We build a large air-cooled twin motorcycle and can no longer get its separate gearbox.
We need a four-speed motorcycle gearbox with a kick starter, supplied complete but without the clutch.

1. Volume is 400 a year. Factory cost is to stay under 1,800 dollars each, and new tooling under 40,000 dollars in all.
2. It stands on a frame plate on four 3/8-16 studs, 84 mm apart across the frame and 60 mm fore and aft.
3. Clutch and rear sprocket share one axis, 76.5 mm above the plate and 14 mm ahead of the rear studs. The 530 rear chain runs 34 mm outboard of the left studs on 22 teeth. The clutch hub has a keyed 1 in 6 taper, 25 mm at its large end, 52 mm outboard of those studs.
4. Input is 130 N m at up to 3,500 rpm, with full torque in first for seconds at a time. Ratios are 3.0, 1.8, 1.2 and 1.0 to 1, within 5%.
5. The kicker is on the right, with a folding pedal. It takes 1,000 N, turns the clutch shaft at least 0.6 turn per kick, and lets go when the engine fires.
6. A rod from the foot lever shifts one gear per stroke, in the order 1-N-2-3-4, within 30 degrees each way. It must survive 400 N. Neutral lights a 12 V lamp.
7. The clutch opens by a push of 1,200 N along its axis, over at least 3 mm. The cable comes from the front, 115 mm outboard of the left studs. It gives 55 mm of travel and at most 150 N.
8. Size is at most 240 mm fore and aft at rest, not counting the kicker's lever and pedal. Dry mass is under 20 kg.
9. It lives outdoors in rain and road dirt, and leaves no oil drips overnight.
10. The speedometer cable needs a 5/8-18 nose.
11. We are a gear-cutting and machining shop. Castings and forgings come from outside; two fitters assemble with hand tools and an arbor press.

The designer's answer:

**What the loads come to**

In first, 130 N m in gives 390 N m at the sprocket. On the 111.55 mm pitch circle that is a chain pull of 390 / 0.0558 = 7.0 kN. A kick of 1,000 N on a 181 mm arm gives 181 N m. The 400 N on the shift rod, at 79 mm, gives 32 N m.

**Two chains on one axis**

1. *Power goes out to a countershaft and back.* Clutch and sprocket share an axis, so the sprocket sits on a sleeve gear around the mainshaft. Fourth locks the two together. The lower gears pass through two pairs: 15/26 twice gives 3.00, 20/21 with 15/26 gives 1.82, and 24/17 with 15/26 gives 1.23. All are module 3 on 61.5 mm centres, so one hob size serves them.

2. *The output pair is wider.* In first its pinion carries 225 N m at 22.5 mm radius, or 10.0 kN. The first-gear pinion carries 5.8 kN. The faces are 20 and 16 mm.

3. *Gears stay in mesh and dog clutches select them.* A sliding gear 16 mm wide must travel 16 mm to leave its mate, and its teeth take the shock of every shift. The dogs travel 7.0 and 7.4 mm. Their flanks are back-cut 8 degrees, so torque draws them home.

4. *The countershaft stands still.* The cluster turns on it on two rows of 22 rollers. A turning shaft in 52 mm ball bearings would leave only 61.5 - 31 - 26 = 4.5 mm of aluminium beside the sleeve gear's 62 mm seat.

**A box that two fitters can fill**

5. *The case is open on top, with a bored wall at each end.* Gears are lowered in and shafts pushed through. A case split through the shafts would cut every bearing seat in two, and its halves would have to be bored together.

6. *The housings are sand cast in A356 aluminium.* Dies for three housings would use up the tooling money. Iron would cost the mass target: the castings hold at least a litre of metal, and iron adds about 4.5 kg a litre to a 17.7 kg box.

**One stroke, one gear**

7. *A drum with two tracks moves both forks.* It turns 60 degrees per gear, too much for a 30 degree lever. A sector of a 42-tooth gear therefore drives its 14-tooth pinion, and a two-pawl ratchet turns the sector 20 degrees. With 7 degrees of take-up the stroke is 27. Neutral is a half step, where a lobe on the sector presses the lamp switch.

8. *The drum lies above the gears, in the lid.* Ahead of the countershaft, its centre would be about 127 mm ahead of the main axis. With the shifter geared to it there and still clear of the chain, the box would measure about 235 mm, with almost nothing left of the 240. As placed, the box measures about 215 mm, and drum and shifter are built into the lid on the bench.

9. *The shifter clears the rear chain.* Its centre is 122 mm from the sprocket's. Less 54 for the shield and 63.3 for the chain, 4.7 mm remains.

**A kick that lets go**

10. *The kick shaft drives through 25 and 15 teeth.* Kicking the mainshaft directly would give 165 / 360 = 0.46 turn. Geared up, and after 16.5 degrees of take-up, it gives (165 - 16.5) x 25/15 / 360 = 0.69. A just-missed tooth costs 30 degrees of the mainshaft and leaves ((165 - 16.5) x 25/15 - 30) / 360 = 0.60. That leaves 1.5 degrees for backlash and play, which must be worked out before release; if they take more, the cover's stops must allow more swing. It must also be measured on the first boxes with a tooth just missed. A 24/16 pair would pass a ninth more torque to the engine, but give 0.62, and only about 0.54 after a missed tooth. A 26/14 pair would turn the engine further, but its starter gear would keep only 1.9 mm of metal over the spring pocket, against 3.4, and pass a tenth less torque.

11. *Twelve face teeth carry the drive one way.* At rest a cam plate holds the starter gear 0.8 mm clear of its ratchet. A spring closes them as the pedal goes down, and their ramps slip when the engine fires.

12. *Kick shaft and arm are 42CrMo4.* Counting only the 16 mm round inside the shaft's square, 181 N m gives 225 MPa of shear, and somewhat more at the return spring's shallow slot. The pedal's middle, 117 mm outboard of the eye's inner face, adds 291 MPa of bending, 486 combined. Tempered like the arm, the shaft yields above 750. The arm is forged, then hardened and tempered to 34 HRC, which still allows its tapped hole. The pinch bolt isn't trusted alone: if it worked loose, the arm could slide off in mid-kick and throw the rider. So an M8 screw, set with thread lock in the shaft's end, clamps a 24 mm washer over the eye. Its hole ends inside the eye, before the shaft carries the whole torque.

**Reaching the clutch from the far side**

13. *A pushrod runs through the hollow mainshaft,* pushed from the kicker end by a finger on an upright shaft. The cable is on the other side, so a long arm crosses the box. Its lever of 332 mm against the finger's 26 turns 1,200 N into 94 N, before friction. It lifts 3.5 mm for about 46 mm of cable.

**Holding the cost**

14. *Pieces repeat.* The three free gears share one bush, one keyed washer and one snap ring. Both dog clutches are the same, as are both forks, sleeves and rollers.

**Making**

- Case, lid, kicker cover: sand cast, milled and bored. They need draft and fillets; thick bosses need chills. Their bores that an O-ring enters get a 20 degree lead-in.
- Gears, dogs, mainshaft and countershaft: 16MnCr5, turned, hobbed or milled, case hardened, ground where they run. Second gear and the drum's pinion are separate pieces, so that the hob can run out.
- Sprocket: turned, milled, broached, teeth induction hardened.
- Kick arm and release arm: forged, then machined.
- Bushes: phosphor bronze, turned, and broached where splined or grooved. The kick shaft's outer bush is one of them, as an O-ring runs in it and a sintered bush's pores would carry oil round the ring. The shaft goes in greased.
- Thrust washers: laser cut from spring steel, ground to set end play.
- Ratchet cover: turned from 6061. Pedal rubber: moulded EPDM.

**Bought**

The 6205 bearing, loose rollers, thrust bearing 51101, seals, O-rings, the kick shaft's inner bush, the release shaft's foot bush, neutral switch, speedometer drive with 5/8-18 nose, studs, screws, nuts and circlips. The mainshaft's bar comes gun-drilled, as its 8.2 mm bore is deeper than we drill.

**Assembly**

1. Fit studs, drain plug, dowels, roller race and rollers to the case.
2. Put in the sleeve gear, then lower the built-up cluster and push the countershaft through.
3. Lower the mainshaft's gears, feed the shaft through, and fit its bearing.
4. Fit forks and rail, then seal, spacer, sprocket and nut.
5. Fit starter gear and ratchet, then the pushrod, then the built-up kicker cover.
6. Build the lid with drum and shifter, and screw it down in neutral with 12 screws on 2 dowels.
7. Fit speedometer drive, return spring, kick arm with its pinch bolt and then its end screw, pedal and release arm. Fold the hub nut's tab once the clutch is on.

**Check against the brief**

| Need | Verdict |
|---|---|
| 1. Cost and tooling | Not costed, and must be priced before release; served by sand castings, repeated pieces and one hob size for the gear train |
| 2, 3. Studs, axis, chain, taper | Met: studs 84 x 60 mm, axis 76.5 up and 14 ahead, chain 34 and taper 52 outboard. But the frame plate must leave room for the drain plug, whose head stands 4.5 mm below the feet: ask the buyer, or raise its boss |
| 4. Ratios | Met: 3.00, 1.82, 1.23, 1.00; at most 2.3% off |
| 4. Torque, 3,500 rpm | To be tested |
| 5. 0.6 turn per kick | 0.69 by the sum in point 10; not shown when the ratchet has just missed a tooth: 0.60 before backlash and play; still to be measured |
| 5. Right side, folding pedal | Met: it folds 90 degrees |
| 5. 1,000 N; letting go | To be tested |
| 6. Stroke, order, lamp | Met: 27 of 30 degrees |
| 6. 400 N | To be tested |
| 7. Lift and travel | Met: 3.5 mm for about 46 mm, 115 mm outboard; the 3 mm asked takes 38 of the 55, the rest is for spring and slack |
| 7. Cable pull | 94 N before friction; to be tested |
| 8. Size and mass | Met: about 215 of 240 mm, 17.7 of 20 kg |
| 9. Rain, dirt, drips | To be tested |
| 10. Speedometer nose | Met: 5/8-18 |
| 11. Hand assembly | To be tested on the first boxes |

Weak spots, which stay open:

- At full torque in first I estimate 1,800 MPa on the output pair's flanks and 180 hours of life for the cluster's rollers. That suits bursts, not steady use. The buyer must be asked for the hours; more would need wider gears and longer rollers.
- A jump on the pedal at twice the rated load may dent the pedal's stop and the corners of the arm's eye. If the buyer, still to be asked, expects that, both need larger faces.
- The end walls are bored from opposite ends and may be 0.05 mm out of line. Work out what the bearings stand; if less, bore both in one setting.
- The first castings must be sectioned at the speedometer boss and the rear stud bosses.

design.py (build123d, millimetres) builds the pieces and their assembly, and ends with product, the parts list, where each made piece names the folder of its shop programs. Its other words: bodies: what moves as one, the first standing still; joins: how the copies of a body hold; joints: a tree, each at 0 in the pose drawn; holds_by: the pair that keeps a setting, or hand, or load; stops: copies that meet at the end of a range; couples: gears, screws, belts and cables; followers: pushed along until they touch; springs: their two ends; order: each copy with the way it comes from, and how far; show: about six seconds of the product at work; stands: false if it is held, hung or bolted down; mounted: what a wall, door or bench holds; window: a spring in windows of both bodies; pushed: stays until it is moved on; part_of: the larger machine; yearly: how many are made in a year; spec: the ratings, loads, sizes and flows of such a product; turn: leaves its place by turning. Part 1 of 3:

FILE: design.py
from functools import cache
from math import acos, asin, atan2, cos, degrees, dist, hypot, pi, radians, sin, tan

from build123d import *

# x runs along the shafts from the case's kicker face; pairs are (y, z) from the mainshaft's axis.


def polar(r, angle, centre=(0, 0)):
    return (centre[0] + r * cos(radians(angle)), centre[1] + r * sin(radians(angle)))


def bearing_of(a, b):
    return degrees(atan2(b[1] - a[1], b[0] - a[0]))


# Gears as (module, teeth, shift)
SMALL, LARGE, SECOND, SECOND_FREE, THIRD_FREE, THIRD = (3, 15, 0.3), (3, 26, -0.3), (3, 20, -0.1), (3, 21, 0.1), (3, 24, -0.1), (3, 17, 0.1)
CRANK, STARTER, SECTOR, PINION = (3, 25, -0.2), (3, 15, 0.2), (1.5, 42, -0.3), (1.5, 14, 0.3)
SPLINE, SPLINE_D, SPROCKET_SPLINE, BACKLASH = (1.5, 22, 0), 35, (1.25, 32, 0), 0.15
WORM_MODULE, WORM_STARTS, WORM_LEAD, WORM_D, SPEEDO_TEETH = 1.25, 7, 28, 44, 11

# Axes
AXIS_H, MAIN, MESH, KICK_MESH, SECTOR_MESH = 95, (0, 0), 195, 173.5, -13
CENTRES = 3 * (SMALL[1] + LARGE[1]) / 2
COUNTER, KICK = polar(CENTRES, MESH), polar(3 * (CRANK[1] + STARTER[1]) / 2, KICK_MESH)
RAIL = polar(42, MESH - 90, polar(CENTRES / 2, MESH))
RATCHET = (-89, 83.5)  # a 530 chain on the sprocket passes the shifter by 4.7 and more
BELLY = polar(6.7, MESH, COUNTER)  # here the cluster comes out of mesh
DRUM = polar(1.5 * (SECTOR[1] + PINION[1]) / 2, SECTOR_MESH, RATCHET)

# Places along the gear train
FACE, DOG, DOG_BODY, PLAY, WASHER, RING, RELIEF = 16, 5, 11, 0.1, 2, 1.2, 1
POCKET_DEPTH, BUSH_L, BUSH_D = DOG + 0.3, FACE - 2 * (RING + PLAY), 38
DOG_IN, DOG_OUT, DOGS, LOW_GAP, HIGH_GAP, GROOVE_D, FORK_T = 22, 27, 4, 2.2, 2.6, 45, 4.8
LOW_THROW, HIGH_THROW = (gap + DOG - 2 * PLAY for gap in (LOW_GAP, HIGH_GAP))
BACK_CUT = 8  # torque draws the dogs in; this is the steepest dovetail cutter's angle
FIRST_X = 48
LOW_X = FIRST_X + FACE + LOW_GAP + DOG + DOG_BODY / 2
SECOND_X = LOW_X + DOG_BODY / 2 + 2 * DOG + LOW_GAP
THIRD_X = SECOND_X + FACE + PLAY
HIGH_X = THIRD_X + FACE + HIGH_GAP + DOG + DOG_BODY / 2
DRIVE_X = HIGH_X + DOG_BODY / 2 + DOG + HIGH_GAP
END_X = DRIVE_X + 20
KICK_PAD, DRIVE_PAD = FIRST_X - WASHER - 3 * PLAY, END_X + WASHER + PLAY
FLOOR_X, BEARING_X, RACE_X, SPACER_X, SPROCKET_X, TAPER_X = 33, 30.5, 193, 197, 209, 257
WORM_X, WORM_FACE, MAIN_END, COUNTER_D, NEEDLE_D, NEEDLE_L = 142, 13, -24, 18.2, 3, 17.8

# Case and lid
CASE_END, BAND, BOSS_END, TOP, FOOT, LID_Z, LID_TOP, LID_END = 189, 20, 206, 55, -76.5, 56, 64, 190
COVER_SCREWS = [(-105, 48), (-114, 0), (-70, -54), (-22, -56), (30, -44), (53, 0), (44, 34), (14, 59), (-45, 58)]
CHAMBER = [(KICK, 44), ((-58, -18), 24), (MAIN, 44)]
SIDE_SCREWS = [(x, y) for x in (88, 134) for y in (-106.5, 32)]
LID_SCREWS = [*SIDE_SCREWS, (23.5, -106.5), (38.5, -25), (38.5, 32), (182, 32), (182, 2)]
LONG_SCREWS, LONG_SEAT, HUMP_TOP, VENT, DOWELS = [(182.5, -106.5), (182.5, -68)], 89.5, 137, (26.5, -62), [(38.5, -52), (182.5, 17)]
STUDS, STUD_D, DRAIN = [(x, y) for x in (95, 179) for y in (-46, 14)], 9.525, (72, -42)  # 3/8-16 UNC
RETAINER_SCREWS = [polar(35.5, 45 + 90 * k) for k in range(4)]
DETENT_X, DETENT_FACE, SWITCH_X, SWITCH_FACE = 68, -117, 161, -130
HUMP_X, DRUM_X, SECTOR_X, SECTOR_END, SPINDLE_SEAT = 53.5, 63, 157, 169, LID_END - 4
LEAD_ANGLE, LEAD_R = 20, 3  # where an O-ring enters a bore (ISO 3601-2)
SPEEDO_RISE, SPEEDO_OUT, SPEEDO_EAR = 48, 67, 19
SPEEDO_SKEW = degrees(atan2(WORM_LEAD, pi * WORM_D))
SPEEDO_WAY = Vector(sin(radians(SPEEDO_SKEW)), *polar(cos(radians(SPEEDO_SKEW)), 180 - SPEEDO_RISE))
SPEEDO_FOOT = Vector(WORM_X, *polar((WORM_D + WORM_MODULE * SPEEDO_TEETH) / 2, 270 - SPEEDO_RISE, COUNTER))
SPEEDO = Plane(SPEEDO_FOOT + SPEEDO_WAY * SPEEDO_OUT, SPEEDO_WAY.cross(Vector(0, *polar(1, 270 - SPEEDO_RISE))), SPEEDO_WAY)
SPEEDO = Plane(SPEEDO.location * Rot(0, 0, -28))

# Selector, inside
DRUM_R, TRACK_R, FINGER_OFF, STEP, DWELL, STROKE, GASKET = 26, 22.5, 13, 60, 8, 27, 0.5
GEARS = [-STEP / 2, 0, STEP / 2, 1.5 * STEP, 2.5 * STEP]  # 1, N, 2, 3, 4
LOW_TRACK = [(-33, -1), (DWELL - 30, -1), (-2, 0), (2, 0), (30 - DWELL, 1), (30, 1), (30 + DWELL, 1), (60, 0), (90, 0), (153, 0)]  # (angle, throws)
HIGH_TRACK = [(-33, 0), (30, 0), (60, 0), (90 - DWELL, -1), (90, -1), (90 + DWELL, -1), (150 - DWELL, 1), (153, 1)]
DRUM_TURN = SECTOR_MESH + 180 + 180 / PINION[1]
TRACK_ZERO, TRACK_FLOOR, TRACK_W = bearing_of(DRUM, RAIL) - DRUM_TURN, 13.5, 10.5
PLATE_R, PLATE_T, COVER_T, WHEEL_R, PAWL_AT, WINDOW_AT, WINDOW, SPRING_R = 53, 6, 20, 25, 21.5, 105, 37.6, 31.3
NOTCHES = [STEP / 3 * k for k in (1, 2, 3, 5, 6, 7)]  # three for each pawl: below first and above fourth it finds none
PLATE_X = LID_END + GASKET
CARRIER_X, RING_X = PLATE_X + PLATE_T + 0.2, PLATE_X + PLATE_T + GASKET
SHIELD_X = RING_X + COVER_T + 0.5
CAM_TURN, LEVER_TURN, STOP_R = SECTOR_MESH + 110, 248, 33
RING_SCREWS = [polar(47, 58 - 60 * k) for k in range(6)]  # the first four reach the lid
LEVER_SCREWS, PLATE_SCREW = [polar(15, 60 + 120 * k) for k in range(3)], polar(18.5, 180)

# Kick starter and clutch release
KICK_SWING, KICK_SQUARE, SQUARE, STARTER_X, CRANK_HUB, CRANK_FACE = 165, 45, 16, 3, 3, 12
CRANK_X, LUG_W, LUG_H, LUG_R, LUG_ENDS = STARTER_X + CRANK_HUB, 10, 18.5, 24.5, (67.5, 97.5)
TOOTH_H, TOOTH_IN, TOOTH_OUT, TEETH, TOOTH_LAND, TOOTH_RAMP, STARTER_LIFT = 2.2, 13, 17, 12, 1, 3, 3
RATCHET_X = STARTER_X - STARTER_LIFT - TOOTH_H
EAR_X, KICK_BOSS, STUD_X, SPIRAL_X, SPIRAL_W, SPIRAL_T, EYE_X, EYE_W = -12, (-2.2, -60), -63, -66, 15, 2, -102, 17
ARM_ROWS = [(10, 0, 8, 9), (25, 0, 8.5, 11), (55, -1, 8.5, 10.5), (75, -3.5, 8.5, 10), (97, -10, 8, 9.5), (118, -17, 7, 9), (135, -20.5, 6.5, 8.5),
            (148, -22, 6.5, 8.5), (158, -24.5, 8.5, 9), (172, -26.5, 9.5, 9.5)]  # z, x, half thickness, half width
HEAD = Pos(-27.5, 0, 181) * Rot(0, -7, 0)
JAW, JAW_FLOOR, HEAD_H, PEDAL_OPEN, PINCH_AT, PINCH_SEAT, SAW_CUT = 12, 10.1, 26, 15, 13.2, 12, 2
RELEASE, RELEASE_TOP, RELEASE_FOOT, ARM_Z, THROWOUT_X, LIFT, CAP_T, FILLER = (-38, -26), 37.5, -10.3, 74.5, -30, 3.5, 2, (-30, 41)
ARM_PATH, ARM_BEND, ARM_TIP, ARM_H = [(0, 0, 0), (145, 64, -5), (240, 64, -5), (280, 64, 37), (341, 64, 37)], 28, 9, 16
SPIRAL = [(0, 3.2), (111, 4), *[(180, 15.2 + 1.55 * k) for k in range(12)], (114, 33.8), (0, 25), (-188, 5.5)]  # (turn, radius) or (0, length)
SPIRAL_START, SPIRAL_WAY, SPIRAL_FREE = 7.3, KICK_SQUARE + 180, 75  # it is wound up this far as it sits


# Outlines that several pieces share
def belt(*circles, grow=0):
    """What a belt round these (centre, radius) takes in; they run counter-clockwise."""
    rims, runs = [(Vector(*c), r + grow) for c, r in circles], []
    for (a, ra), (b, rb) in zip(rims, rims[1:] + rims[:1]):
        out = (b - a).normalized().rotate(Axis.Z, -degrees(acos((ra - rb) / (b - a).length)))
        runs.append((a + out * ra, b + out * rb))
    with BuildSketch() as outline:
        with BuildLine():
            for (p, q), (after, _) in zip(runs, runs[1:] + runs[:1]):
                Line(p, q)
                TangentArc(q, after, tangent=q - p)
        make_face()
    return outline.sketch


def arch(centre, r, lean=2):
    """A round top on sides that lean for the mould."""
    return belt((centre, r), ((centre[0], centre[1] - 100), r + 100 * sin(radians(lean))))


def toothed(gear, backlash):
    """Involute teeth of 20 degrees, the first on +x."""
    (module, teeth, shift), a = gear, radians(20)
    pitch = module * teeth / 2
    base, root, tip = pitch * cos(a), pitch - (1.25 - shift) * module, pitch + (1.05 + shift) * module
    roll, step = (pitch - root) / tan(a), 360 / teeth
    foot = hypot(root, roll)

    def half(r):
        b = acos(min(base / r, 1))
        return degrees((pi / 2 + 2 * shift * tan(a) - backlash / module) / teeth + tan(a) - a - tan(b) + b)

    def under(y):  # the fillet that the hob's corner leaves
        return hypot(root, y), step / 2 - degrees(atan2(y, root) + (module * (pi / 4 - 1.25 * tan(a)) + backlash / 2 - y) / pitch)

    def arc(*points):
        return Edge.make_three_point_arc(*[polar(*p) for p in points])

    tooth = [arc(*[(r, side * half(r)) for r in (foot, 0.6 * foot + 0.4 * tip, tip)]) for side in (-1, 1)]
    tooth += [arc(*[(r, side * t) for r, t in (under(0), under(0.55 * roll), (foot, half(foot)))]) for side in (-1, 1)]
    tooth += [arc((tip, -half(tip)), (tip, 0), (tip, half(tip))), arc(under(0), (root, step / 2), (root, step - under(0)[1]))]
    return Face(Wire([edge.rotate(Axis.Z, k * step) for k in range(teeth) for edge in tooth]))


def tip_d(gear):
    return gear[0] * (gear[1] + 2 + 2 * gear[2])


def gaps(gear, backlash=BACKLASH):
    """What the hob takes."""
    return Face(Wire.make_circle(tip_d(gear) / 2 + 2), [toothed(gear, backlash).outer_wire()])


def spline_bore(gear, d):
    """Corners of the broached spline that slides on this one."""
    module, teeth, _ = gear
    flank = [(module * (teeth / 2 - 0.6), 1.93 * module), (d / 2 + 0.1, pi * module / 2 * d / (module * teeth) - (d - module * teeth) * 0.4 + 0.12)]
    return [polar(r, 360 * k / teeth + side * degrees(w / 2 / r)) for k in range(teeth) for side in (-1, 1) for r, w in flank[::-side]]


def sector(r0, r1, a0, a1, corner=0):
    with BuildSketch() as outline:
        with BuildLine():
            for r in (r0, r1):
                CenterArc((0, 0), r, a0, a1 - a0)
            for a in (a0, a1):
                Line(polar(r0, a), polar(r1, a))
        make_face()
        if corner:
            fillet(outline.vertices(), corner)
    return outline.sketch


def off_flats(af, sides=4):
    """What is milled away round a square or hexagon."""
    with BuildSketch() as outline:
        Circle(af)
        RegularPolygon(af / 2, sides, major_radius=False, rotation=45 * (sides == 4), mode=CUT)
    return outline.sketch


def flatted(d, af, play=0):
    """A round with two flats."""
    with BuildSketch() as outline:
        Circle((d + play) / 2)
        Rectangle(2 * d, af + play, mode=Mode.INTERSECT)
    return outline.sketch


def steps(z, *lands, edge=0.5, way=1):
    """A turned profile (diameter, z) through lands (diameter, end[, diameter at the end]); open edges are chamfered, a clip's groove is not."""
    points, starts = [], [z, *(land[1] for land in lands)]
    for k, (d, end, *last) in enumerate(lands):
        for here, z, near, inward in ((d, starts[k], k - 1, 1), (last[0] if last else d, end, k + 1, -1)):
            inside = 0 <= near < len(lands)
            drop = way * (here - (lands[near][2] if inside and near < k and len(lands[near]) > 2 else lands[near][0])) / 2 if inside else 9
            c = 0 if drop <= 0.1 or inside and starts[near + 1] - starts[near] < 1.5 else min(edge, drop)
            points += [(here, z + inward * c), (here - 2 * way * c, z)][::-inward]
    return [p for p, q in zip(points, points[1:] + [(0, 0)]) if dist(p, q) > 1e-6]


def bore(z, *lands, edge=0.5):
    return steps(z, *lands, edge=edge, way=-1)


def turned(outside, inside=None):
    """The solid between two profiles; a third number on a point is the radius of the arc that leads to it."""
    inside = inside or [(0, outside[0][1]), (0, outside[-1][1])]
    ring = [*outside, *[p[:2] for p in inside[::-1]], outside[0]]
    with BuildPart() as part:
        with BuildSketch(Plane.XZ):
            with BuildLine():
                for a, b in zip(ring, ring[1:]):
                    ends = (a[0] / 2, a[1]), (b[0] / 2, b[1])
                    RadiusArc(*ends, -b[2]) if len(b) > 2 else Line(*ends)
            make_face()
        revolve(axis=Axis.Z)
    return part.part


def slab(outline, start, end, plane=Plane.XY):
    return Compound([Solid.extrude(face, plane.z_dir * (end - start)) for face in (plane.offset(start) * outline).faces()])


def tapered(plane, *levels):
    """Straight sides between outlines, given as (height, outline)."""
    return Solid.make_loft([(plane.offset(z) * outline).face().outer_wire() for z, outline in levels], ruled=True)


def across(centre, x=0, turn=0):
    return Plane((x, *centre), (0, *polar(1, turn)), (1, 0, 0))


def hole(at, along, d, depth, pitch=0, sink=0, ream=False, flat=False):
    """A drilled hole; with a pitch it is tapped to the depth, and drilled two pitches further."""
    return dict(at=Vector(at), along=Vector(along), d=d, depth=depth, pitch=pitch, sink=sink, ream=ream, flat=flat)


def drilled(holes):
    solids = []
    for h in holes:
        r, depth, pitch = h["d"] / 2, h["depth"], h["pitch"]
        mouth = [(h["sink"] / 2, 0), (r, h["sink"] / 2 - r)] if h["sink"] else [(r, 0)]
        core = [(r - pitch / 2, depth), (r - pitch / 2, depth + 2 * pitch)] if pitch else []
        side = [*mouth, (r, depth), *core]
        point = (0, side[-1][1] + (0 if h["flat"] else 0.6 * side[-1][0]))
        section = Face(Wire.make_polygon([(x, 0, z) for x, z in [(0, 0), *side, point]]))
        solids.append(Plane(h["at"], z_dir=h["along"]) * Solid.revolve(section, 360, Axis.Z))
    return solids


def lead_in(h):
    """The cone that eases an O-ring into this bore, rounded where the two meet."""
    r, depth = h["d"] / 2, h["depth"]
    with BuildPart() as mouth:
        with BuildSketch(Plane.XZ) as section:
            Polygon((0, 0), (r + depth * tan(radians(LEAD_ANGLE)), 0), (r, depth), (r, depth + 1), (0, depth + 1), align=None)
            fillet(section.vertices().sort_by_distance((r, depth))[0], LEAD_R)
        revolve(axis=Axis.Z)
    return Plane(h["at"], z_dir=h["along"]) * mouth.part


X, Y, Z, DOWN = Vector(1, 0, 0), Vector(0, 1, 0), Vector(0, 0, 1), Vector(0, 0, -1)
LOW = (Align.CENTER, Align.CENTER, Align.MIN)
CUT = Mode.SUBTRACT


# Housing; bosses meet the walls without the pattern maker's fillets
def cover_outline(r):
    return belt(*[(p, r) for p in COVER_SCREWS])


def lid_outline(grow=0):
    with BuildSketch() as outline:
        Polygon((16 - grow, -113.5 - grow), (CASE_END + grow, -113.5 - grow), (CASE_END + grow, 40 + grow), (31 - grow, 40 + grow),
                (31 - grow, -47 + grow), (19 - grow, -58 + grow), (19 - grow, -85), (16 - grow, -98), align=None)
        fillet(outline.vertices(), 6)
    return outline.sketch


def opening(grow=0):
    with BuildSketch() as outline:
        with Locations((110.5, -39.5)):
            RectangleRounded(133 + 2 * grow, 132 + 2 * grow, 5)
        with Locations(*SIDE_SCREWS):
            Circle(7 - grow, mode=CUT)
    return outline.sketch


RAIL_MOUTH = hole((CASE_END, *RAIL), -X, 12, 3)
CASE_HOLES = [
    *[hole((0, *p), X, 8, 13.5, 1.25) for p in COVER_SCREWS],
    *[hole((FLOOR_X, *p), X, 5, 14, 0.8) for p in RETAINER_SCREWS],
    hole((FLOOR_X, *COUNTER), X, COUNTER_D, 16, ream=True), hole((FLOOR_X, *RAIL), X, RAIL_MOUTH["d"], 160, ream=True),
    hole((CASE_END + 1, *COUNTER), -X, 30, 3, flat=True), hole((CASE_END - 2, *COUNTER), -X, 14, 14, ream=True),
    hole((FLOOR_X - 1.5, -40, -34), X, 8, 15),  # oil way to the kicker chamber
    *[hole((*p, TOP), DOWN, 6, 14, 1) for p in [*LID_SCREWS, *LONG_SCREWS]], hole((*VENT, TOP), DOWN, 6, 19.5, 1),
    *[hole((*p, TOP), DOWN, 5.97, 9, ream=True) for p in DOWELS], hole((38.5, RAIL[0], TOP), DOWN, 5, 19, 0.8),
    *[hole((*p, FOOT), Z, STUD_D, 15.5, 25.4 / 16) for p in STUDS], hole((*DRAIN, FOOT), Z, 12, 24, 1.5)]
SPEEDO_PAD = belt(((0, 0), 14.5), ((SPEEDO_EAR, 0), 6.5), ((0, 0), 14.5), ((-18.5, 3.5), 1.5))  # a gusset runs down from its point
SPEEDO_MOUTH = hole(SPEEDO.origin, -SPEEDO_WAY, 18, 2)
SPEEDO_HOLES = [hole(SPEEDO.origin, -SPEEDO_WAY, SPEEDO_MOUTH["d"], 55), hole(SPEEDO.from_local_coords((SPEEDO_EAR, 0, 0)), -SPEEDO_WAY, 5, 10, 0.8)]


@cache
def case_outside(stock=0):
    """The casting's skin; it parts at the mainshaft's height."""
    lean = tan(radians(1.2))
    with BuildPart() as case:
        add(slab(belt((MAIN, 53), ((30, 70), 5), ((-107.8, 70), 5), ((-75, 0), 40), (BELLY, 47.7)), BAND - 4, CASE_END + 5, Plane.YZ))
        with BuildSketch(Plane.XZ):
            Polygon((CASE_END - 90 * lean, -90), (CASE_END + 20, -90), (CASE_END + 20, 90), (CASE_END - 90 * lean, 90), (CASE_END, 0), align=None)
        extrude(amount=150, both=True, mode=CUT)
        fillet([e for e in case.edges() if e.bounding_box().min.X > CASE_END - 3 and e.bounding_box().size.Z > 0.1], 5)
        split(bisect_by=Plane.XY.offset(TOP + 2.5), keep=Keep.BOTTOM)
        with BuildPart() as band:
            add(slab(cover_outline(8.5), -stock, BAND, Plane.YZ))
            fillet(band.edges().group_by(Axis.X)[-1], 3)
        with BuildPart() as skirt:  # round the bottom of the kicker chamber
            add(slab(belt(((-76, 0), 42), ((-70, -54), 8), ((-50, -60), 12), ((-22, -56), 8), (MAIN, 50)), BAND - 6, 37, Plane.YZ))
            fillet(skirt.edges().group_by(Axis.X)[-1], 3)
        with Locations(across(COVER_SCREWS[1])):  # this screw's boss runs out along the wall
            add(turned([(16.6, BAND - 4), (16.6, BAND + 4), (1, BAND + 12.3, 8.3)]))
        with Locations(across(MAIN, CASE_END - 8)):
            Cylinder(43, BOSS_END - CASE_END + 8 + stock, align=LOW)
        for x, y in STUDS:
            with Locations((x, y, FOOT - stock)):
                Cone(9.2 - stock * lean, 9.2 - FOOT * lean, stock - FOOT, align=LOW)
        with Locations((*DRAIN, FOOT - stock)):
            Cone(11 - stock * lean * 2, 12, 22 + stock, align=LOW)
        with BuildPart():  # the rail between the front studs
            with BuildSketch(Plane.XY.offset(FOOT + 2)):
                with Locations((131, STUDS[0][1])):
                    RectangleRounded(104, 30, 6)
            extrude(amount=20, taper=-3)
            with Locations(Plane((143, 0, FOOT - 40), z_dir=Y)):
                Cylinder(49, 200, mode=CUT)
        foot = belt(((0, 0), 17), ((SPEEDO_EAR - 5, 0), 7), ((0, 0), 17), ((-19, -27), 3))
        add(tapered(SPEEDO, (-42, foot), (0, SPEEDO_PAD), *[(stock, SPEEDO_PAD)] * bool(stock)))
    return case.part


@cache
def case_room(stock=0):
    # The core: gear room, opening and kicker chamber
    with BuildPart() as room:
        add(slab(belt((MAIN, 47), ((28, 42), 6), ((-102, 41), 5), ((-68, 0), 41.8), (BELLY, 42.5)), 44, 177, Plane.YZ))
        fillet(room.edges().group_by(Axis.X)[0] + room.edges().group_by(Axis.X)[-1], 3.5)
        add(slab(opening(), 30, TOP + stock + 1))
        with Locations(*[(*p, 34) for p in SIDE_SCREWS]):
            Cylinder(7, 40, align=LOW, mode=CUT)
        with Locations(*[(*p, -70) for p in STUDS[:3]]):
            Cylinder(9, 17, align=LOW, mode=CUT)
        for x, way in ((KICK_PAD + stock, -1), (DRIVE_PAD - stock, 1)):
            with Locations(Plane((x, *COUNTER), z_dir=X * way)):
                Cylinder(21, 6, align=LOW, mode=CUT)
        with BuildPart() as chamber:
            add(slab(belt(*CHAMBER), -stock - 1, FLOOR_X - 1.5, Plane.YZ))
            add(slab(belt((MAIN, 44.5), ((-95, 25), 12), ((-60, -17), 45)), BAND, FLOOR_X - 1.5, Plane.YZ))
            with Locations((*VENT, 38)):
                Cylinder(7, 20, align=LOW, mode=CUT)
    return room.part


def lid_seat():
    """What the cutter clears for the lid."""
    with BuildSketch() as outline:
        Polygon((14.5, -140), (220, -140), (220, 70), (BAND + 0.5, 70), (BAND + 0.5, -48), (14.5, -56), align=None)
        fillet(outline.vertices(), 11)
    return outline.sketch

FLOOR_PAD = [(COUNTER, 12), (MAIN, 42.8), (RAIL, 10.5)]  # milled flat
CASE_BORES = [(60, FLOOR_X - 1, 50), (62, 170, RACE_X), (72, RACE_X - 3, BOSS_END)]  # diameter, from, to

def make_case():
    with BuildPart() as case:
        add(case_outside())
        add(case_room(), mode=CUT)
        add([slab(lid_seat(), TOP, TOP + 20), slab(belt(*FLOOR_PAD), FLOOR_X - 2, FLOOR_X, Plane.YZ)], mode=CUT)
        for d, start, end in CASE_BORES:
            with Locations(across(MAIN, start)):
                Cylinder(d / 2, end - start, align=LOW, mode=CUT)
        add(drilled(CASE_HOLES + SPEEDO_HOLES), mode=CUT)
        add([lead_in(RAIL_MOUTH), lead_in(SPEEDO_MOUTH)], mode=CUT)
    return case.part


def on_plate(p):
    return polar(dist(p, (0, 0)), bearing_of((0, 0), p) + CAM_TURN, RATCHET)


SPINDLE_MOUTH = hole((HUMP_X, *DRUM), X, 10, 2.5)
LID_HOLES = [
    *[hole((*p, LID_TOP), DOWN, 6.6, 10, sink=11.6) for p in LID_SCREWS], hole((*VENT, LID_TOP), DOWN, 6.6, 10),
    *[h for p in LONG_SCREWS for h in (hole((*p, HUMP_TOP), DOWN, 11, HUMP_TOP - LONG_SEAT, flat=True), hole((*p, LONG_SEAT), DOWN, 6.6, 34))],
    *[hole((*p, LID_Z), Z, 6.03, 10, ream=True) for p in DOWELS],
    hole((LID_END, *RATCHET), -X, 22, 24, ream=True), hole((LID_END, *DRUM), -X, 12.5, LID_END - SPINDLE_SEAT, flat=True),
    hole((SPINDLE_SEAT, *DRUM), -X, SPINDLE_MOUTH["d"], 133.5, ream=True),
    *[hole((LID_END, *on_plate(p)), -X, 5, 13.5, 0.8) for p in [*RING_SCREWS[:4], PLATE_SCREW]],
    hole((DETENT_X, DETENT_FACE, DRUM[1]), Y, 18, 14, 1.5), hole((DETENT_X, DETENT_FACE, DRUM[1]), Y, 10, 48, ream=True),
    hole((SWITCH_X, SWITCH_FACE, RATCHET[1]), Y, 14, 24, 1.5)]


def hump(outline, start, end, r=0, lean=1.5):
    """A length of this outline along x, above the lid's joint, with leaning ends and round edges."""
    with BuildPart() as part:
        add(slab(outline, start - 8, end + 8, Plane.YZ))
        for x, way in ((start, 1), (end, -1)):
            split(bisect_by=Plane((x, 0, LID_Z), z_dir=(way, 0, -tan(radians(lean)))))
        if r:
            fillet([e for e in part.edges() if e.bounding_box().size.X < 20 and e.bounding_box().size.Y + e.bounding_box().size.Z > 0.1], r)
    return part.part


@cache
def lid_outside(stock=0):
    """The casting's skin; it parts at the joint."""
    corners = [(on_plate(p), 6.5) for p in RING_SCREWS[2::-1]]
    with BuildPart() as lid:
        with BuildPart() as flange:
            add(tapered(Plane.XY, (LID_Z - stock, lid_outline(0.025 * stock)), (LID_TOP, lid_outline(-0.2))))
            fillet(flange.edges().group_by(Axis.Z)[-1], 0.8)
        add(hump(arch(DRUM, 35.5), HUMP_X, 165, 5))
        fillet(lid.faces().filter_by(Plane.XY).filter_by_position(Axis.Z, LID_TOP - PLAY, LID_TOP + PLAY)[0].inner_wires()[0].edges(), 3)
        add(hump(belt((DRUM, 35.2), (RATCHET, 38), ((RATCHET[0], -18), 41.5), ((DRUM[0], -18), 38.3)), 140, LID_END - 1, 6))
        add(hump(belt(*corners, ((RATCHET[0] - 47, -10), 8), ((RATCHET[0] + 49, -10), 6.5)), 178, LID_END + 2.5 + stock))
        for x, z, r, face in ((DETENT_X, DRUM[1], 13.5, DETENT_FACE), (SWITCH_X, RATCHET[1], 12.5, SWITCH_FACE)):
            with BuildPart():
                add(slab(arch((x, z), r), 60, 6 - face, Plane.XZ))
                split(bisect_by=Plane((0, face - stock, z + r), z_dir=(0, 1, -0.01 * stock)))
        split(bisect_by=Plane.XY.offset(LID_Z - stock))
        if not stock:
            split(bisect_by=Plane.YZ.offset(LID_END), keep=Keep.BOTTOM)
    return lid.part


@cache
def lid_room(stock=0):
    # Room for the drum and the sector
    with BuildPart() as room:
        add(hump(arch(DRUM, 30), 60, 160, 2))
        with BuildSketch(mode=Mode.PRIVATE) as section:
            add(belt((DRUM, 29.5), (RATCHET, 33.5), ((RATCHET[0], -18), 37), ((DRUM[0], -18), 32.6)))
            Polygon((-107.5, 0), (-104.5, 130), (-160, 130), (-160, -90), (-107.5, -90), align=None, mode=CUT)
            with Locations(RATCHET):
                Circle(22)
        add(hump(section.sketch, 145, 172))
        add(hump(arch(DRUM, 10), 40, DRUM_X - 0.05 + stock, lean=1.5 * bool(stock)), mode=CUT)
        for centre, r in ((DRUM, 11), (RATCHET, 12.5)):
            add(hump(arch(centre, r), SECTOR_END + 0.05 - stock, 190, lean=1.5 * bool(stock)), mode=CUT)
        split(bisect_by=Plane.XY.offset(LID_Z - stock - 1))
    return room.part


def make_lid():
    with BuildPart() as lid:
        add(lid_outside())
        add(lid_room(), mode=CUT)
        add(drilled(LID_HOLES), mode=CUT)
        add(lead_in(SPINDLE_MOUTH), mode=CUT)
    return lid.part


def spiral_path():
    """Start and heading of each stretch of the return spring."""
    here, way, path = polar(SPIRAL_START, SPIRAL_WAY), SPIRAL_WAY, []
    for turn, size in SPIRAL:
        side = 90 if turn > 0 else -90
        centre = polar(size, way + side, here)
        path.append((here, way, centre))
        here, way = polar(size, way + turn - side, centre) if turn else polar(size, way, here), way + turn
    return path


SPRING_STUD = tuple(a + b for a, b in zip(KICK, spiral_path()[-1][2]))
STOP_RIBS, FINGER_REST = ((LUG_ENDS[1], 1), (LUG_ENDS[0] - KICK_SWING, -1)), THROWOUT_X - CAP_T - 17
COVER_HOLES = [
    *[hole((-4.5, *polar(LUG_R, angle, KICK)), -X, LUG_W, 12, flat=True) for angle, _ in STOP_RIBS], hole((FINGER_REST + 3, *MAIN), -X, 14, 3, flat=True),
    *[hole((EAR_X, *p), X, 8.6, 13) for p in COVER_SCREWS], hole((KICK_BOSS[0], *KICK), -X, 26, 59, ream=True),
    hole((STUD_X, *SPRING_STUD), X, 6, 10, 1), hole((*RELEASE, RELEASE_TOP + 5), DOWN, 22, 5, flat=True), hole((*RELEASE, RELEASE_TOP), DOWN, 19, 13.5, ream=True),
    hole((*RELEASE, 20), DOWN, 18.5, 20 - RELEASE_FOOT, flat=True), hole((*RELEASE, RELEASE_FOOT), DOWN, 12, 11.5, ream=True),
    hole((FILLER[0], FILLER[1] + 3, 0), -Y, 25, 3, flat=True), hole((*FILLER, 0), -Y, 16, 21, 1.5)]
HOUSING = [((-32, 24), 16), ((-32, -13), 17), (MAIN, 30), ((-2, 24), 16)]


@cache
def cover_outside(stock=0):
    """The casting's skin; it parts at the joint."""
    with BuildPart() as cover:
        with BuildPart() as housing:
            add(tapered(Plane.YZ, (-57, belt(*HOUSING, grow=-0.8)), (-5, belt(*HOUSING, grow=1.5))))
            fillet(housing.edges().group_by(Axis.X)[0], 9)
        with Locations(across(KICK)):
            add(turned([(40, KICK_BOSS[1] - stock), (42, -57.5), (67, -43, 17), (72, -19), (93, -9, -11.5), (93, -5)]))
        add(tapered(Plane.YZ, (-9.5, cover_outline(6.3)), (-GASKET + stock, cover_outline(6.7))))
        for p in COVER_SCREWS:
            with Locations(across(p, EAR_X - stock)):
                Cone(8.2, 8.6, 2 * stock - GASKET - EAR_X, align=LOW)
        with Locations(across(SPRING_STUD, STUD_X - stock)):
            Cone(6.2, 7.5, 38, align=LOW)
        with BuildPart():  # the release bush's boss
            add(slab(belt((RELEASE, 14), ((0, RELEASE[1]), 15)), RELEASE_TOP - 10, RELEASE_TOP + 8))
            split(bisect_by=Plane((*RELEASE, RELEASE_TOP + 4), z_dir=(0.045, 0, -1)))
            split(bisect_by=Plane.YZ.offset(-6), keep=Keep.BOTTOM)
        with BuildPart():  # the filler's boss
            add(slab(belt(((FILLER[0], 0), 12), ((0, 0), 13)), -FILLER[1] - 5, -20, Plane.XZ))
            split(bisect_by=Plane((FILLER[0], FILLER[1] + 2, 0), z_dir=(0.025, -1, 0)))
            split(bisect_by=Plane.YZ.offset(-6), keep=Keep.BOTTOM)
    return cover.part


@cache
def cover_room(stock=0):
    # The core
    with BuildPart() as room:
        with BuildPart() as housing:
            add(tapered(Plane.YZ, (-52, belt(*HOUSING, grow=-5.8)), (-3, belt(*HOUSING, grow=-3.7))))
            fillet(housing.edges().group_by(Axis.X)[0], 4)
        with Locations(across(KICK)):
            add(turned([(44, -51), (56, -42, 11), (63, -12), (70, -3)]))
        add(tapered(Plane.YZ, (-4.8, belt((KICK, 43.5), (MAIN, 31))), (stock + 1, belt((KICK, 44.5), (MAIN, 32)))))
        with Locations(across(KICK, -60)):
            Cone(19, 17.5, 60 + KICK_BOSS[0] + stock, align=LOW, mode=CUT)
        for angle, side in STOP_RIBS:  # the crank gear's lug beds in a seat in each
            with Locations(across(KICK, -55, angle) * Pos(27, side * 7, 0)):
                Box(24, 10, 49.5, align=LOW, mode=CUT)
        for z, h in ((27, 15), (RELEASE_FOOT - 20.4, 22)):
            add(slab(belt((RELEASE, 13 if z > 0 else 9), ((-56, RELEASE[1]), 14 if z > 0 else 10)), z, z + h), mode=CUT)
        with Locations(across(SPRING_STUD, -58)):
            Cylinder(6.5, 15, align=LOW, mode=CUT)
        with Locations(across(MAIN, -56)):
            Cylinder(6, 56 + FINGER_REST + stock, align=LOW, mode=CUT)  # the finger rests here
    return room.part


def make_kicker_cover():
    with BuildPart() as cover:
        add(cover_outside())
        add(cover_room(), mode=CUT)
        add(drilled(COVER_HOLES), mode=CUT)
    return cover.part


def gasket(outline, window, holes, t):  # drawn as cut; its screws squeeze it by a tenth or more
    with BuildPart() as sheet:
        with BuildSketch():
            add(outline)
            add(window, mode=CUT)
            for p, d in holes:
                with Locations(p):
                    Circle(d / 2, mode=CUT)
        extrude(amount=t)
    return sheet.part


def make_lid_gasket():
    return gasket(lid_outline(0.5), opening(), [(p, 6.6) for p in [*LID_SCREWS, *LONG_SCREWS, VENT, *DOWELS]], LID_Z - TOP)


def make_cover_gasket():
    return gasket(cover_outline(8), belt(*CHAMBER), [(p, 8.6) for p in COVER_SCREWS], GASKET)


def make_plate_gasket():
    return gasket(Circle(PLATE_R), Circle(11.5), [(p, 5.5) for p in [*RING_SCREWS, PLATE_SCREW]], GASKET)


def make_ring_gasket():
    return gasket(Circle(PLATE_R), Circle(42.5), [(p, 5.5) for p in RING_SCREWS], GASKET)


# Gear train
SPLINE_HOLE, SPROCKET_HOLE = spline_bore(SPLINE, SPLINE_D), spline_bore(SPROCKET_SPLINE, tip_d(SPROCKET_SPLINE))
MAIN_SPLINE, COUNTER_SPLINE = (FIRST_X + FACE + 20, DRIVE_X - 0.5), (FIRST_X, THIRD_X + FACE + 6)
KEY_X, KEY_L, KEY_FLOOR = TAPER_X - 21, 16, 8.5  # DIN 6885 A 5 x 5
RATCHET_SQUARE, SQUARE_END = 16.5, RATCHET_X + 0.5


RING_XS = FIRST_X + FACE - RING - PLAY, SECOND_X, THIRD_X + FACE - RING - PLAY  # where the free gears' ring grooves begin


def ring_groove(x):
    return (SPLINE_D, x), (SPLINE_D - 2, x + RING + PLAY)


MAINSHAFT = steps(MAIN_END, (16, MAIN_END + 6.5), (13.7, MAIN_END + 9.5), (19.98, BEARING_X + PLAY), (25.01, BEARING_X + 15), (32, FIRST_X), (tip_d(SMALL), FIRST_X + FACE),
                  (29, MAIN_SPLINE[0]), *ring_groove(RING_XS[2]), (SPLINE_D, MAIN_SPLINE[1]), (24.95, TAPER_X - 26),
                  (24.95, TAPER_X, 20.6), (15.7, TAPER_X + 3), (18, TAPER_X + 24)), bore(MAIN_END, (8.2, TAPER_X + 24))  # clutch taper 1 in 6; the bar comes gun-drilled


def make_key():
    with BuildPart() as key:
        with BuildSketch(Plane.YZ.offset(KEY_FLOOR)):
            with Locations((0, KEY_X + KEY_L / 2)):
                SlotOverall(KEY_L, 5, rotation=90)
        extrude(amount=5)
    return key.part


def make_mainshaft():  # second gear is a piece of its own, so that the hob runs out of first
    with BuildPart() as shaft:
        add(turned(*MAINSHAFT))
        add(slab(gaps(SMALL), FIRST_X, FIRST_X + FACE), mode=CUT)
        add(slab(gaps(SPLINE, 0.1), *MAIN_SPLINE), mode=CUT)
        add([make_key(), slab(off_flats(RATCHET_SQUARE), MAIN_END, SQUARE_END)], mode=CUT)
    return shaft.part


NEEDLE_RACE, NEEDLE_SEAT = COUNTER_D + 2 * NEEDLE_D, NEEDLE_L + 0.4  # the rollers run in the hardened bore
CLUSTER = (steps(FIRST_X, *ring_groove(RING_XS[0]), *ring_groove(RING_XS[1]), (SPLINE_D, COUNTER_SPLINE[1]), (29, DRIVE_X), (tip_d(SMALL), END_X)),
           bore(FIRST_X, (NEEDLE_RACE, FIRST_X + NEEDLE_SEAT), (19, END_X - NEEDLE_SEAT), (NEEDLE_RACE, END_X), edge=0.3))
CLUSTER_OIL = hole((SPLINE_D / 2, 0, LOW_X + DOG_BODY), -X, 3, 10)


def make_cluster():
    with BuildPart() as cluster:
        add(turned(*CLUSTER))
        add(slab(gaps(SPLINE, 0.1), *COUNTER_SPLINE), mode=CUT)
        add([slab(gaps(SMALL), DRIVE_X, END_X), *drilled([CLUSTER_OIL])], mode=CUT)
    return cluster.part


SECOND_GEAR = steps(FIRST_X + FACE - SECOND_X, (39.5, 0), (tip_d(SECOND), FACE)), bore(FIRST_X + FACE - SECOND_X, (35.3, -6), (31, FACE))
THIRD_GEAR = steps(0, (tip_d(THIRD), FACE)), bore(0, (31, FACE))


def splined_gear(profile, gear):
    with BuildPart() as wheel:
        add(turned(*profile))
        add(slab(gaps(gear), 0, FACE), mode=CUT)
        add(slab(Face(Wire.make_polygon(SPLINE_HOLE)), profile[0][0][1], FACE), mode=CUT)
    return wheel.part


def make_main_second_gear():
    return splined_gear(SECOND_GEAR, SECOND)


def make_counter_third_gear():
    return splined_gear(THIRD_GEAR, THIRD)


DOG_OUTLINE, POCKET_OUTLINE = sector(DOG_IN + 0.35, DOG_OUT - 0.35, -14, 14, 1.5), sector(DOG_IN - 1, DOG_OUT + 1, -28, 28, 2.7)  # at half depth


def back_cut(outline, depth, narrow_end, turn=0):
    """Dogs or pockets that stand on this plane and widen away from it."""
    with BuildPart() as part:
        with BuildSketch(narrow_end.offset(depth)):
            with PolarLocations(0, DOGS, turn):
                add(outline)
            offset(amount=depth / 2 * tan(radians(BACK_CUT)))
        extrude(amount=-depth, taper=BACK_CUT)
    return part.part


def between_dogs(root, turn=0):
    with BuildPart() as part:
        with BuildSketch(root):
            Circle(DOG_OUT + 1)
        extrude(amount=DOG)
        add(back_cut(DOG_OUTLINE, DOG, root, turn), mode=CUT)
    return part.part


def free_blank(gear, relief=RELIEF, dogs=0):
    """The relief at its back clears the next pair's teeth; washer and ring lie in the recess at its front."""
    lands = [(2 * DOG_IN - 1, relief)] * bool(relief) + [(tip_d(gear), FACE)] + [(2 * DOG_OUT, FACE + dogs)] * bool(dogs)
    return steps(0, *lands), bore(0, (BUSH_D, BUSH_L - 2 * PLAY), (2 * DOG_IN, FACE + dogs), edge=0.2)


FIRST_BLANK, SECOND_BLANK, THIRD_BLANK = free_blank(LARGE, relief=0), free_blank(SECOND_FREE, dogs=DOG), free_blank(THIRD_FREE)


def free_gear(blank, gear, cut):
    with BuildPart() as wheel:
        add(turned(*blank))
        add([slab(gaps(gear), 0, FACE), cut], mode=CUT)
    return wheel.part


def make_counter_first_gear():
    return free_gear(FIRST_BLANK, LARGE, back_cut(POCKET_OUTLINE, POCKET_DEPTH, Plane.YX.offset(-FACE)))


def make_counter_second_gear():
    return free_gear(SECOND_BLANK, SECOND_FREE, between_dogs(Plane.XY.offset(FACE), 45))


def make_main_third_gear():
    return free_gear(THIRD_BLANK, THIRD_FREE, back_cut(POCKET_OUTLINE, POCKET_DEPTH, Plane.YX.offset(-FACE)))


GEAR_BUSH = steps(0, (BUSH_D - 0.06, BUSH_L), edge=0.2), bore(0, (31, BUSH_L), edge=0.2)
HALF = DOG_BODY / 2
DOG_CLUTCH = (steps(-HALF - DOG, (2 * DOG_OUT, -FORK_T / 2 - 0.15), (GROOVE_D, FORK_T / 2 + 0.15), (2 * DOG_OUT, HALF + DOG), edge=0.3),
              bore(-HALF - DOG, (2 * DOG_IN, -HALF), (31, HALF), (2 * DOG_IN, HALF + DOG), edge=0.3))


def make_gear_bush():  # it turns with the spline, and the gear's ground bore runs on it
    with BuildPart() as bush:
        add(turned(*GEAR_BUSH))
        add(slab(Face(Wire.make_polygon(SPLINE_HOLE)), 0, BUSH_L), mode=CUT)
    return bush.part


def make_gear_washer():  # two ears key it to the spline
    with BuildPart() as washer:
        with BuildSketch():
            Circle(DOG_IN - 0.5)
            Circle(SPLINE_D / 2 + 0.15, mode=CUT)
            with PolarLocations(SPLINE_D / 2, 2, 180 / SPLINE[1]):
                RectangleRounded(3.4, 1.6, 0.3)
        extrude(amount=RING)
    return washer.part


def make_dog_clutch():
    with BuildPart() as clutch:
        add(turned(*DOG_CLUTCH))
        add([between_dogs(face.offset(HALF)) for face in (Plane.XY, Plane.YX)], mode=CUT)
        add(slab(Face(Wire.make_polygon(SPLINE_HOLE)), -HALF, HALF), mode=CUT)
    return clutch.part


SPROCKET_T, SPROCKET_TEETH, CHAIN_PITCH, CHAIN_ROLLER = 8.7, 22, 15.875, 10.16  # 530 chain
SLEEVE_END, DRIVE_BUSH_L, OIL_TURN = SPROCKET_X + 19, 30, 180 / LARGE[1]
DRIVE_GEAR = (steps(DRIVE_X, (tip_d(LARGE), END_X), (45.97, SPACER_X), (36.7, SPROCKET_X), (tip_d(SPROCKET_SPLINE), SPROCKET_X + 8), (33.7, SPROCKET_X + 10.5), (36, SLEEVE_END)),
              bore(DRIVE_X, (28, DRIVE_X + DRIVE_BUSH_L + 1), (27, SLEEVE_END - DRIVE_BUSH_L - 5), (28, SLEEVE_END - 4), (32, SLEEVE_END), edge=0.3))
DRIVE_BUSH = steps(0, (28.05, DRIVE_BUSH_L), edge=0.3), bore(0, (25.05, DRIVE_BUSH_L), edge=0.3)  # the bore closes to 25 when it is pressed in
OIL_GROOVES, BUSH_OIL = (26.2, 3), hole((14.1, 0, DRIVE_BUSH_L / 2), -X, 2.5, 3)
DRIVE_OIL = hole((*polar(35, OIL_TURN), DRIVE_X + 0.5 + DRIVE_BUSH_L / 2), (*polar(-1, OIL_TURN), 0), 2.5, 22)  # the mesh pumps oil from a tooth gap into the grooves


def make_drive_gear_bush():
    with BuildPart() as bush:
        add(turned(*DRIVE_BUSH))
        Box(*OIL_GROOVES, DRIVE_BUSH_L, align=LOW, mode=CUT)
        add(drilled([BUSH_OIL]), mode=CUT)
    return bush.part


def make_main_drive_gear():  # without the nicks that the spline's hob leaves in the shoulder
    with BuildPart() as wheel:
        add(turned(*DRIVE_GEAR))
        add(slab(gaps(LARGE), DRIVE_X, END_X), mode=CUT)
        add(slab(gaps(SPROCKET_SPLINE, 0.1), SPROCKET_X, SPROCKET_X + 8), mode=CUT)
        add([back_cut(POCKET_OUTLINE, POCKET_DEPTH, Plane.XY.offset(DRIVE_X)), *drilled([DRIVE_OIL])], mode=CUT)
    return wheel.part


SPROCKET_R = CHAIN_PITCH / 2 / sin(pi / SPROCKET_TEETH)
SPROCKET = [(106, 0), (119, 1.6), (119, SPROCKET_T - 1.6), (106, SPROCKET_T)], bore(0, (38, SPROCKET_T))
PULLER_R = 30
PULLER_HOLES = [hole((*polar(PULLER_R, 90 * k), SPROCKET_T), DOWN, 6.6, SPROCKET_T + 1) for k in range(4)]

def sprocket_gap():
    """One roller's seat and the flanks that the chain swings along."""
    seat, roller = CHAIN_ROLLER / 2 + 0.08, (SPROCKET_R, 0)
    with BuildSketch() as outline:
        with BuildLine():
            ThreePointArc(polar(seat, 118, roller), polar(seat, 180, roller), polar(seat, 242, roller))
            for side in (-1, 1):
                start = polar(seat, 118 * side, roller)
                flank = JernArc(start, polar(1, 28 * side), 20, 24 * side)
            Line(flank @ 1, ((flank @ 1).X, -(flank @ 1).Y))
        make_face()
    return outline.sketch


def make_sprocket():
    with BuildPart() as sprocket:
        add(turned(*SPROCKET))
        with BuildSketch():
            with PolarLocations(0, SPROCKET_TEETH):
                add(sprocket_gap())
            Polygon(*SPROCKET_HOLE, align=None)
        extrude(amount=SPROCKET_T, mode=CUT)
        add(drilled(PULLER_HOLES), mode=CUT)
    return sprocket.part


WORM_START = THIRD_X + FACE
WORM = (steps(WORM_START, (39.5, WORM_X - WORM_FACE / 2), (WORM_D + 2 * WORM_MODULE, WORM_X + WORM_FACE / 2), (39.5, DRIVE_X), edge=0.2),
        bore(WORM_START, (31, WORM_START + 6), (35.3, DRIVE_X)))
WORM_ROOT, WORM_GAP, WORM_RUN = WORM_D / 2 - 1.25 * WORM_MODULE, 1.2, WORM_FACE + 4  # the gap's width at its root
WORM_PHASE = 270 - SPEEDO_RISE - MESH + 180 * WORM_RUN / WORM_LEAD


def make_speedometer_worm():
    start, run = WORM_X - WORM_RUN / 2, 1.2 * (WORM_D / 2 + WORM_MODULE - WORM_ROOT)
    with BuildPart() as groove:
        with BuildLine():
            Helix(WORM_LEAD, WORM_RUN, WORM_ROOT, (0, 0, start), lefthand=True)
        with BuildSketch(Plane.XZ):
            Polygon(*[(WORM_ROOT + r, start + side * (WORM_GAP / 2 + r * tan(radians(20)))) for r, side in ((0, -1), (run, -1), (run, 1), (0, 1))], align=None)
        sweep(is_frenet=True)
    with BuildPart() as worm:
        add(turned(*WORM))
        with PolarLocations(0, WORM_STARTS, WORM_PHASE):
            add(groove.part, mode=CUT)
        add(slab(Face(Wire.make_polygon(SPLINE_HOLE)), WORM_START, DRIVE_X), mode=CUT)
    return worm.part


COUNTER_AF, COUNTER_HEX = 14, (FLOOR_X - 8, FLOOR_X - 1)  # a spanner holds it here
COUNTERSHAFT = steps(COUNTER_HEX[0], (16, COUNTER_HEX[1]), (COUNTER_D - 0.01, DRIVE_PAD - WASHER), (13.98, CASE_END - 2), (11.7, CASE_END + 0.5), (14, CASE_END + 10), edge=0.4),
RACE_SEAT, RACE_BORE = 62.09, 53.04  # tight in a hot case; the bore closes to 53 when it is pressed in
RACE = steps(DRIVE_PAD, (RACE_SEAT, RACE_X - 3), (71.5, RACE_X)), bore(DRIVE_PAD, (RACE_BORE, RACE_X))
SPACER = steps(RACE_X + WASHER + PLAY, (50, SPROCKET_X), edge=0.3), bore(RACE_X + WASHER + PLAY, (46.02, SPACER_X), (42.7, SPROCKET_X), edge=0.3)
BEARING_HOUSING = steps(BEARING_X, (84, FLOOR_X), (59.97, FIRST_X - 0.7)), bore(BEARING_X, (52, BEARING_X + 15), (46, FIRST_X - 0.7), edge=0.3)  # seat for 6205
HOUSING_HOLES = [hole((*p, BEARING_X), Z, 5.5, 4) for p in RETAINER_SCREWS]
RETAINER_T, RETAINER_R, RETAINER_BORE = 4, 42.5, 46
RETAINER_HOLES = [hole((*p, RETAINER_T), DOWN, 5.5, 5, sink=11.2) for p in RETAINER_SCREWS]
HUB_NUT_L, HUB_NUT_HEX, HUB_NUT_FOOT, HUB_NUT_AF, HUB_THREAD, HUB_DRILL = 44, 20, 7, 26, 25, 29
HUB_NUT = (steps(0, (29.5, HUB_NUT_FOOT), (25.5, HUB_NUT_L - HUB_NUT_HEX), (29.5, HUB_NUT_L), edge=1),
           [(18, 0), (18, HUB_THREAD), (16.5, HUB_THREAD), (16.5, HUB_DRILL), (8.3, HUB_DRILL), (8.3, HUB_NUT_L)])


def make_countershaft():
    with BuildPart() as shaft:
        add(turned(*COUNTERSHAFT))
        add(slab(off_flats(COUNTER_AF, 6), *COUNTER_HEX), mode=CUT)
    return shaft.part


def make_counter_washer():  # ground to the thickness that sets the cluster's end play
    return tube(COUNTER_D + 0.3, 42, WASHER)


def make_shoulder_washer():  # the countershaft's shoulder clamps it to the case
    return tube(14.5, 40, WASHER)


def make_drive_washer():  # ground to the thickness that sets the drive gear's end play
    return tube(46.6, 61, WASHER)


def make_roller_race():
    return turned(*RACE)


def make_sprocket_spacer():
    return turned(*SPACER)


def make_bearing_housing():
    with BuildPart() as housing:
        add(turned(*BEARING_HOUSING))
        add(drilled(HOUSING_HOLES), mode=CUT)
    return housing.part


def make_retaining_plate():
    with BuildPart() as plate:
        Cylinder(RETAINER_R, RETAINER_T, align=LOW)
        Hole(RETAINER_BORE / 2)
        add(drilled(RETAINER_HOLES), mode=CUT)
    return plate.part


def make_hub_nut():
    with BuildPart() as nut:
        add(turned(*HUB_NUT))
        add(slab(off_flats(HUB_NUT_AF, 6), 0, HUB_NUT_L), mode=CUT)
    return nut.part


def tab(t, bend):
    """A positive bend folds up; with none, the tab is still to be folded against its nut."""
    return [(0, 6), (bend, 1.5 * t) if bend else (0, radians(FOLD) * 1.5 * t), (0, 1.5 + 1.5 * t)]


def tab_washer(r, hole_d, t, tabs):
    """tabs: (angle, width, bend, radius at which the bend begins)."""
    with BuildPart() as washer:
        Cylinder(r, t, align=LOW)
        for angle, width, bend, root in tabs:
            with Locations(Rot(0, 0, angle) * Pos(root + r, 0)):
                Box(2 * r, 2 * r, 3 * t, mode=CUT)
            add(Rot(0, 0, angle) * bent_strip(root - 6, tab(t, bend), t, width))
        Hole(hole_d / 2)
    return washer.part


def bent_strip(start, stretches, t, width):
    """A strip from x = start along +x with its underside on z = 0; stretches are (turn, middle radius) or (0, length)."""
    return slab(strip((start, t / 2), 0, stretches, t), -width / 2, width / 2, Plane.XZ)


def strip(start, way, stretches, t):
    with BuildSketch() as outline:
        with BuildLine():
            ends = []
            for side in (-t / 2, t / 2):
                here, heading = polar(side, way + 90, start), way
                ends.append(here)
                for turn, size in stretches:
                    run = JernArc(here, polar(1, heading), size - side * turn / abs(turn), turn) if turn else PolarLine(here, size, heading)
                    here, heading = run @ 1, heading + turn
                ends.append(here)
            Line(ends[0], ends[2])
            Line(ends[1], ends[3])
        make_face()
    return outline.sketch


FOLD, SPROCKET_NUT_AF = 110, 46  # a tab is folded so far against its nut's flat, once that is tight
HUB_WASHER = 14, 18.2, 1.5, [(0, 8, -90, 17), (120, 11, FOLD, HUB_NUT_AF / 2)]
SPROCKET_WASHER = 24.5, 36.3, 1, [(90, 5, -90, PULLER_R - 1.5), (270, 5, -90, PULLER_R - 1.5), (0, 17, FOLD, SPROCKET_NUT_AF / 2 + PLAY)]
DETENT_WASHER = 13, 18.2, 1, [(0, 11, -90, 14), (180, 11, -90, 14), (58, 6, 90, 14), (122, 6, 90, 14)]


def make_sprocket_washer():
    return tab_washer(*SPROCKET_WASHER)


def make_hub_washer():
    return tab_washer(*HUB_WASHER)


def make_detent_washer():
    return tab_washer(*DETENT_WASHER)


# Selector
FORK_REACH, ROLLER_OUT = dist(RAIL, MAIN), dist(RAIL, DRUM) - TRACK_R
FORK_SEAT, FORK_AF, SLEEVE_TAIL = 18, 16.2, -22  # two flats set and hold the angle between fork and finger
SLEEVE_FLATS = (bearing_of(RAIL, COUNTER) % 360 - bearing_of(RAIL, MAIN)) / 2
FORK_HOLE = Rot(0, 0, bearing_of(RAIL, DRUM) - SLEEVE_FLATS - bearing_of(RAIL, MAIN)) * flatted(FORK_SEAT, FORK_AF, 0.12)
RAIL_ROD = steps(FLOOR_X + 1, (11.98, CASE_END - 8), (9.6, CASE_END - 6), (11.98, CASE_END - 1.5), edge=0.3),
SLEEVE = steps(SLEEVE_TAIL, (16, -FORK_T / 2), (14.6, 1.6 - FORK_T / 2), (FORK_SEAT, FORK_T / 2), (24, 2 * FINGER_OFF), edge=0.3), bore(SLEEVE_TAIL, (12.03, 2 * FINGER_OFF), edge=0.3)
SLEEVE_HOLE = hole((12, 0, FINGER_OFF), -X, 5, 8, ream=True)
FINGER = steps(6.4 - ROLLER_OUT, (5.02, 3.1), (7.5, 4.3), edge=0.3),
ROLLER = ([(8.3, 12.1 - ROLLER_OUT), (8.3, -4), (TRACK_W - 0.5, 0, 10), (9.1, 3, 10)],  # crowned, to suit a track that is milled from three sides
          bore(12.1 - ROLLER_OUT, (5.06, 3), edge=0.4))


def fork_outline():
    with BuildSketch() as outline:
        with Locations((FORK_REACH, 0)):
            Circle(31)
        add(belt(((0, 0), 12.5), ((FORK_REACH - 12, 0), 21)))
        with Locations((FORK_REACH + 4, 0)):
            Rectangle(40, 80, align=(Align.MIN, Align.CENTER), mode=CUT)
        with Locations((FORK_REACH + 20, 0)):
            SlotCenterToCenter(40, GROOVE_D + 0.6, mode=CUT)
        fillet(outline.vertices().group_by(Axis.X)[-1], 2)
        with Locations((18, 8)):
            Circle(2.5, mode=CUT)  # marks which way round it goes
    return outline.sketch


def make_shift_fork():
    with BuildPart() as fork:
        add(slab(fork_outline(), -FORK_T / 2, FORK_T / 2))
        add(slab(FORK_HOLE, -FORK_T, FORK_T), mode=CUT)
    return fork.part
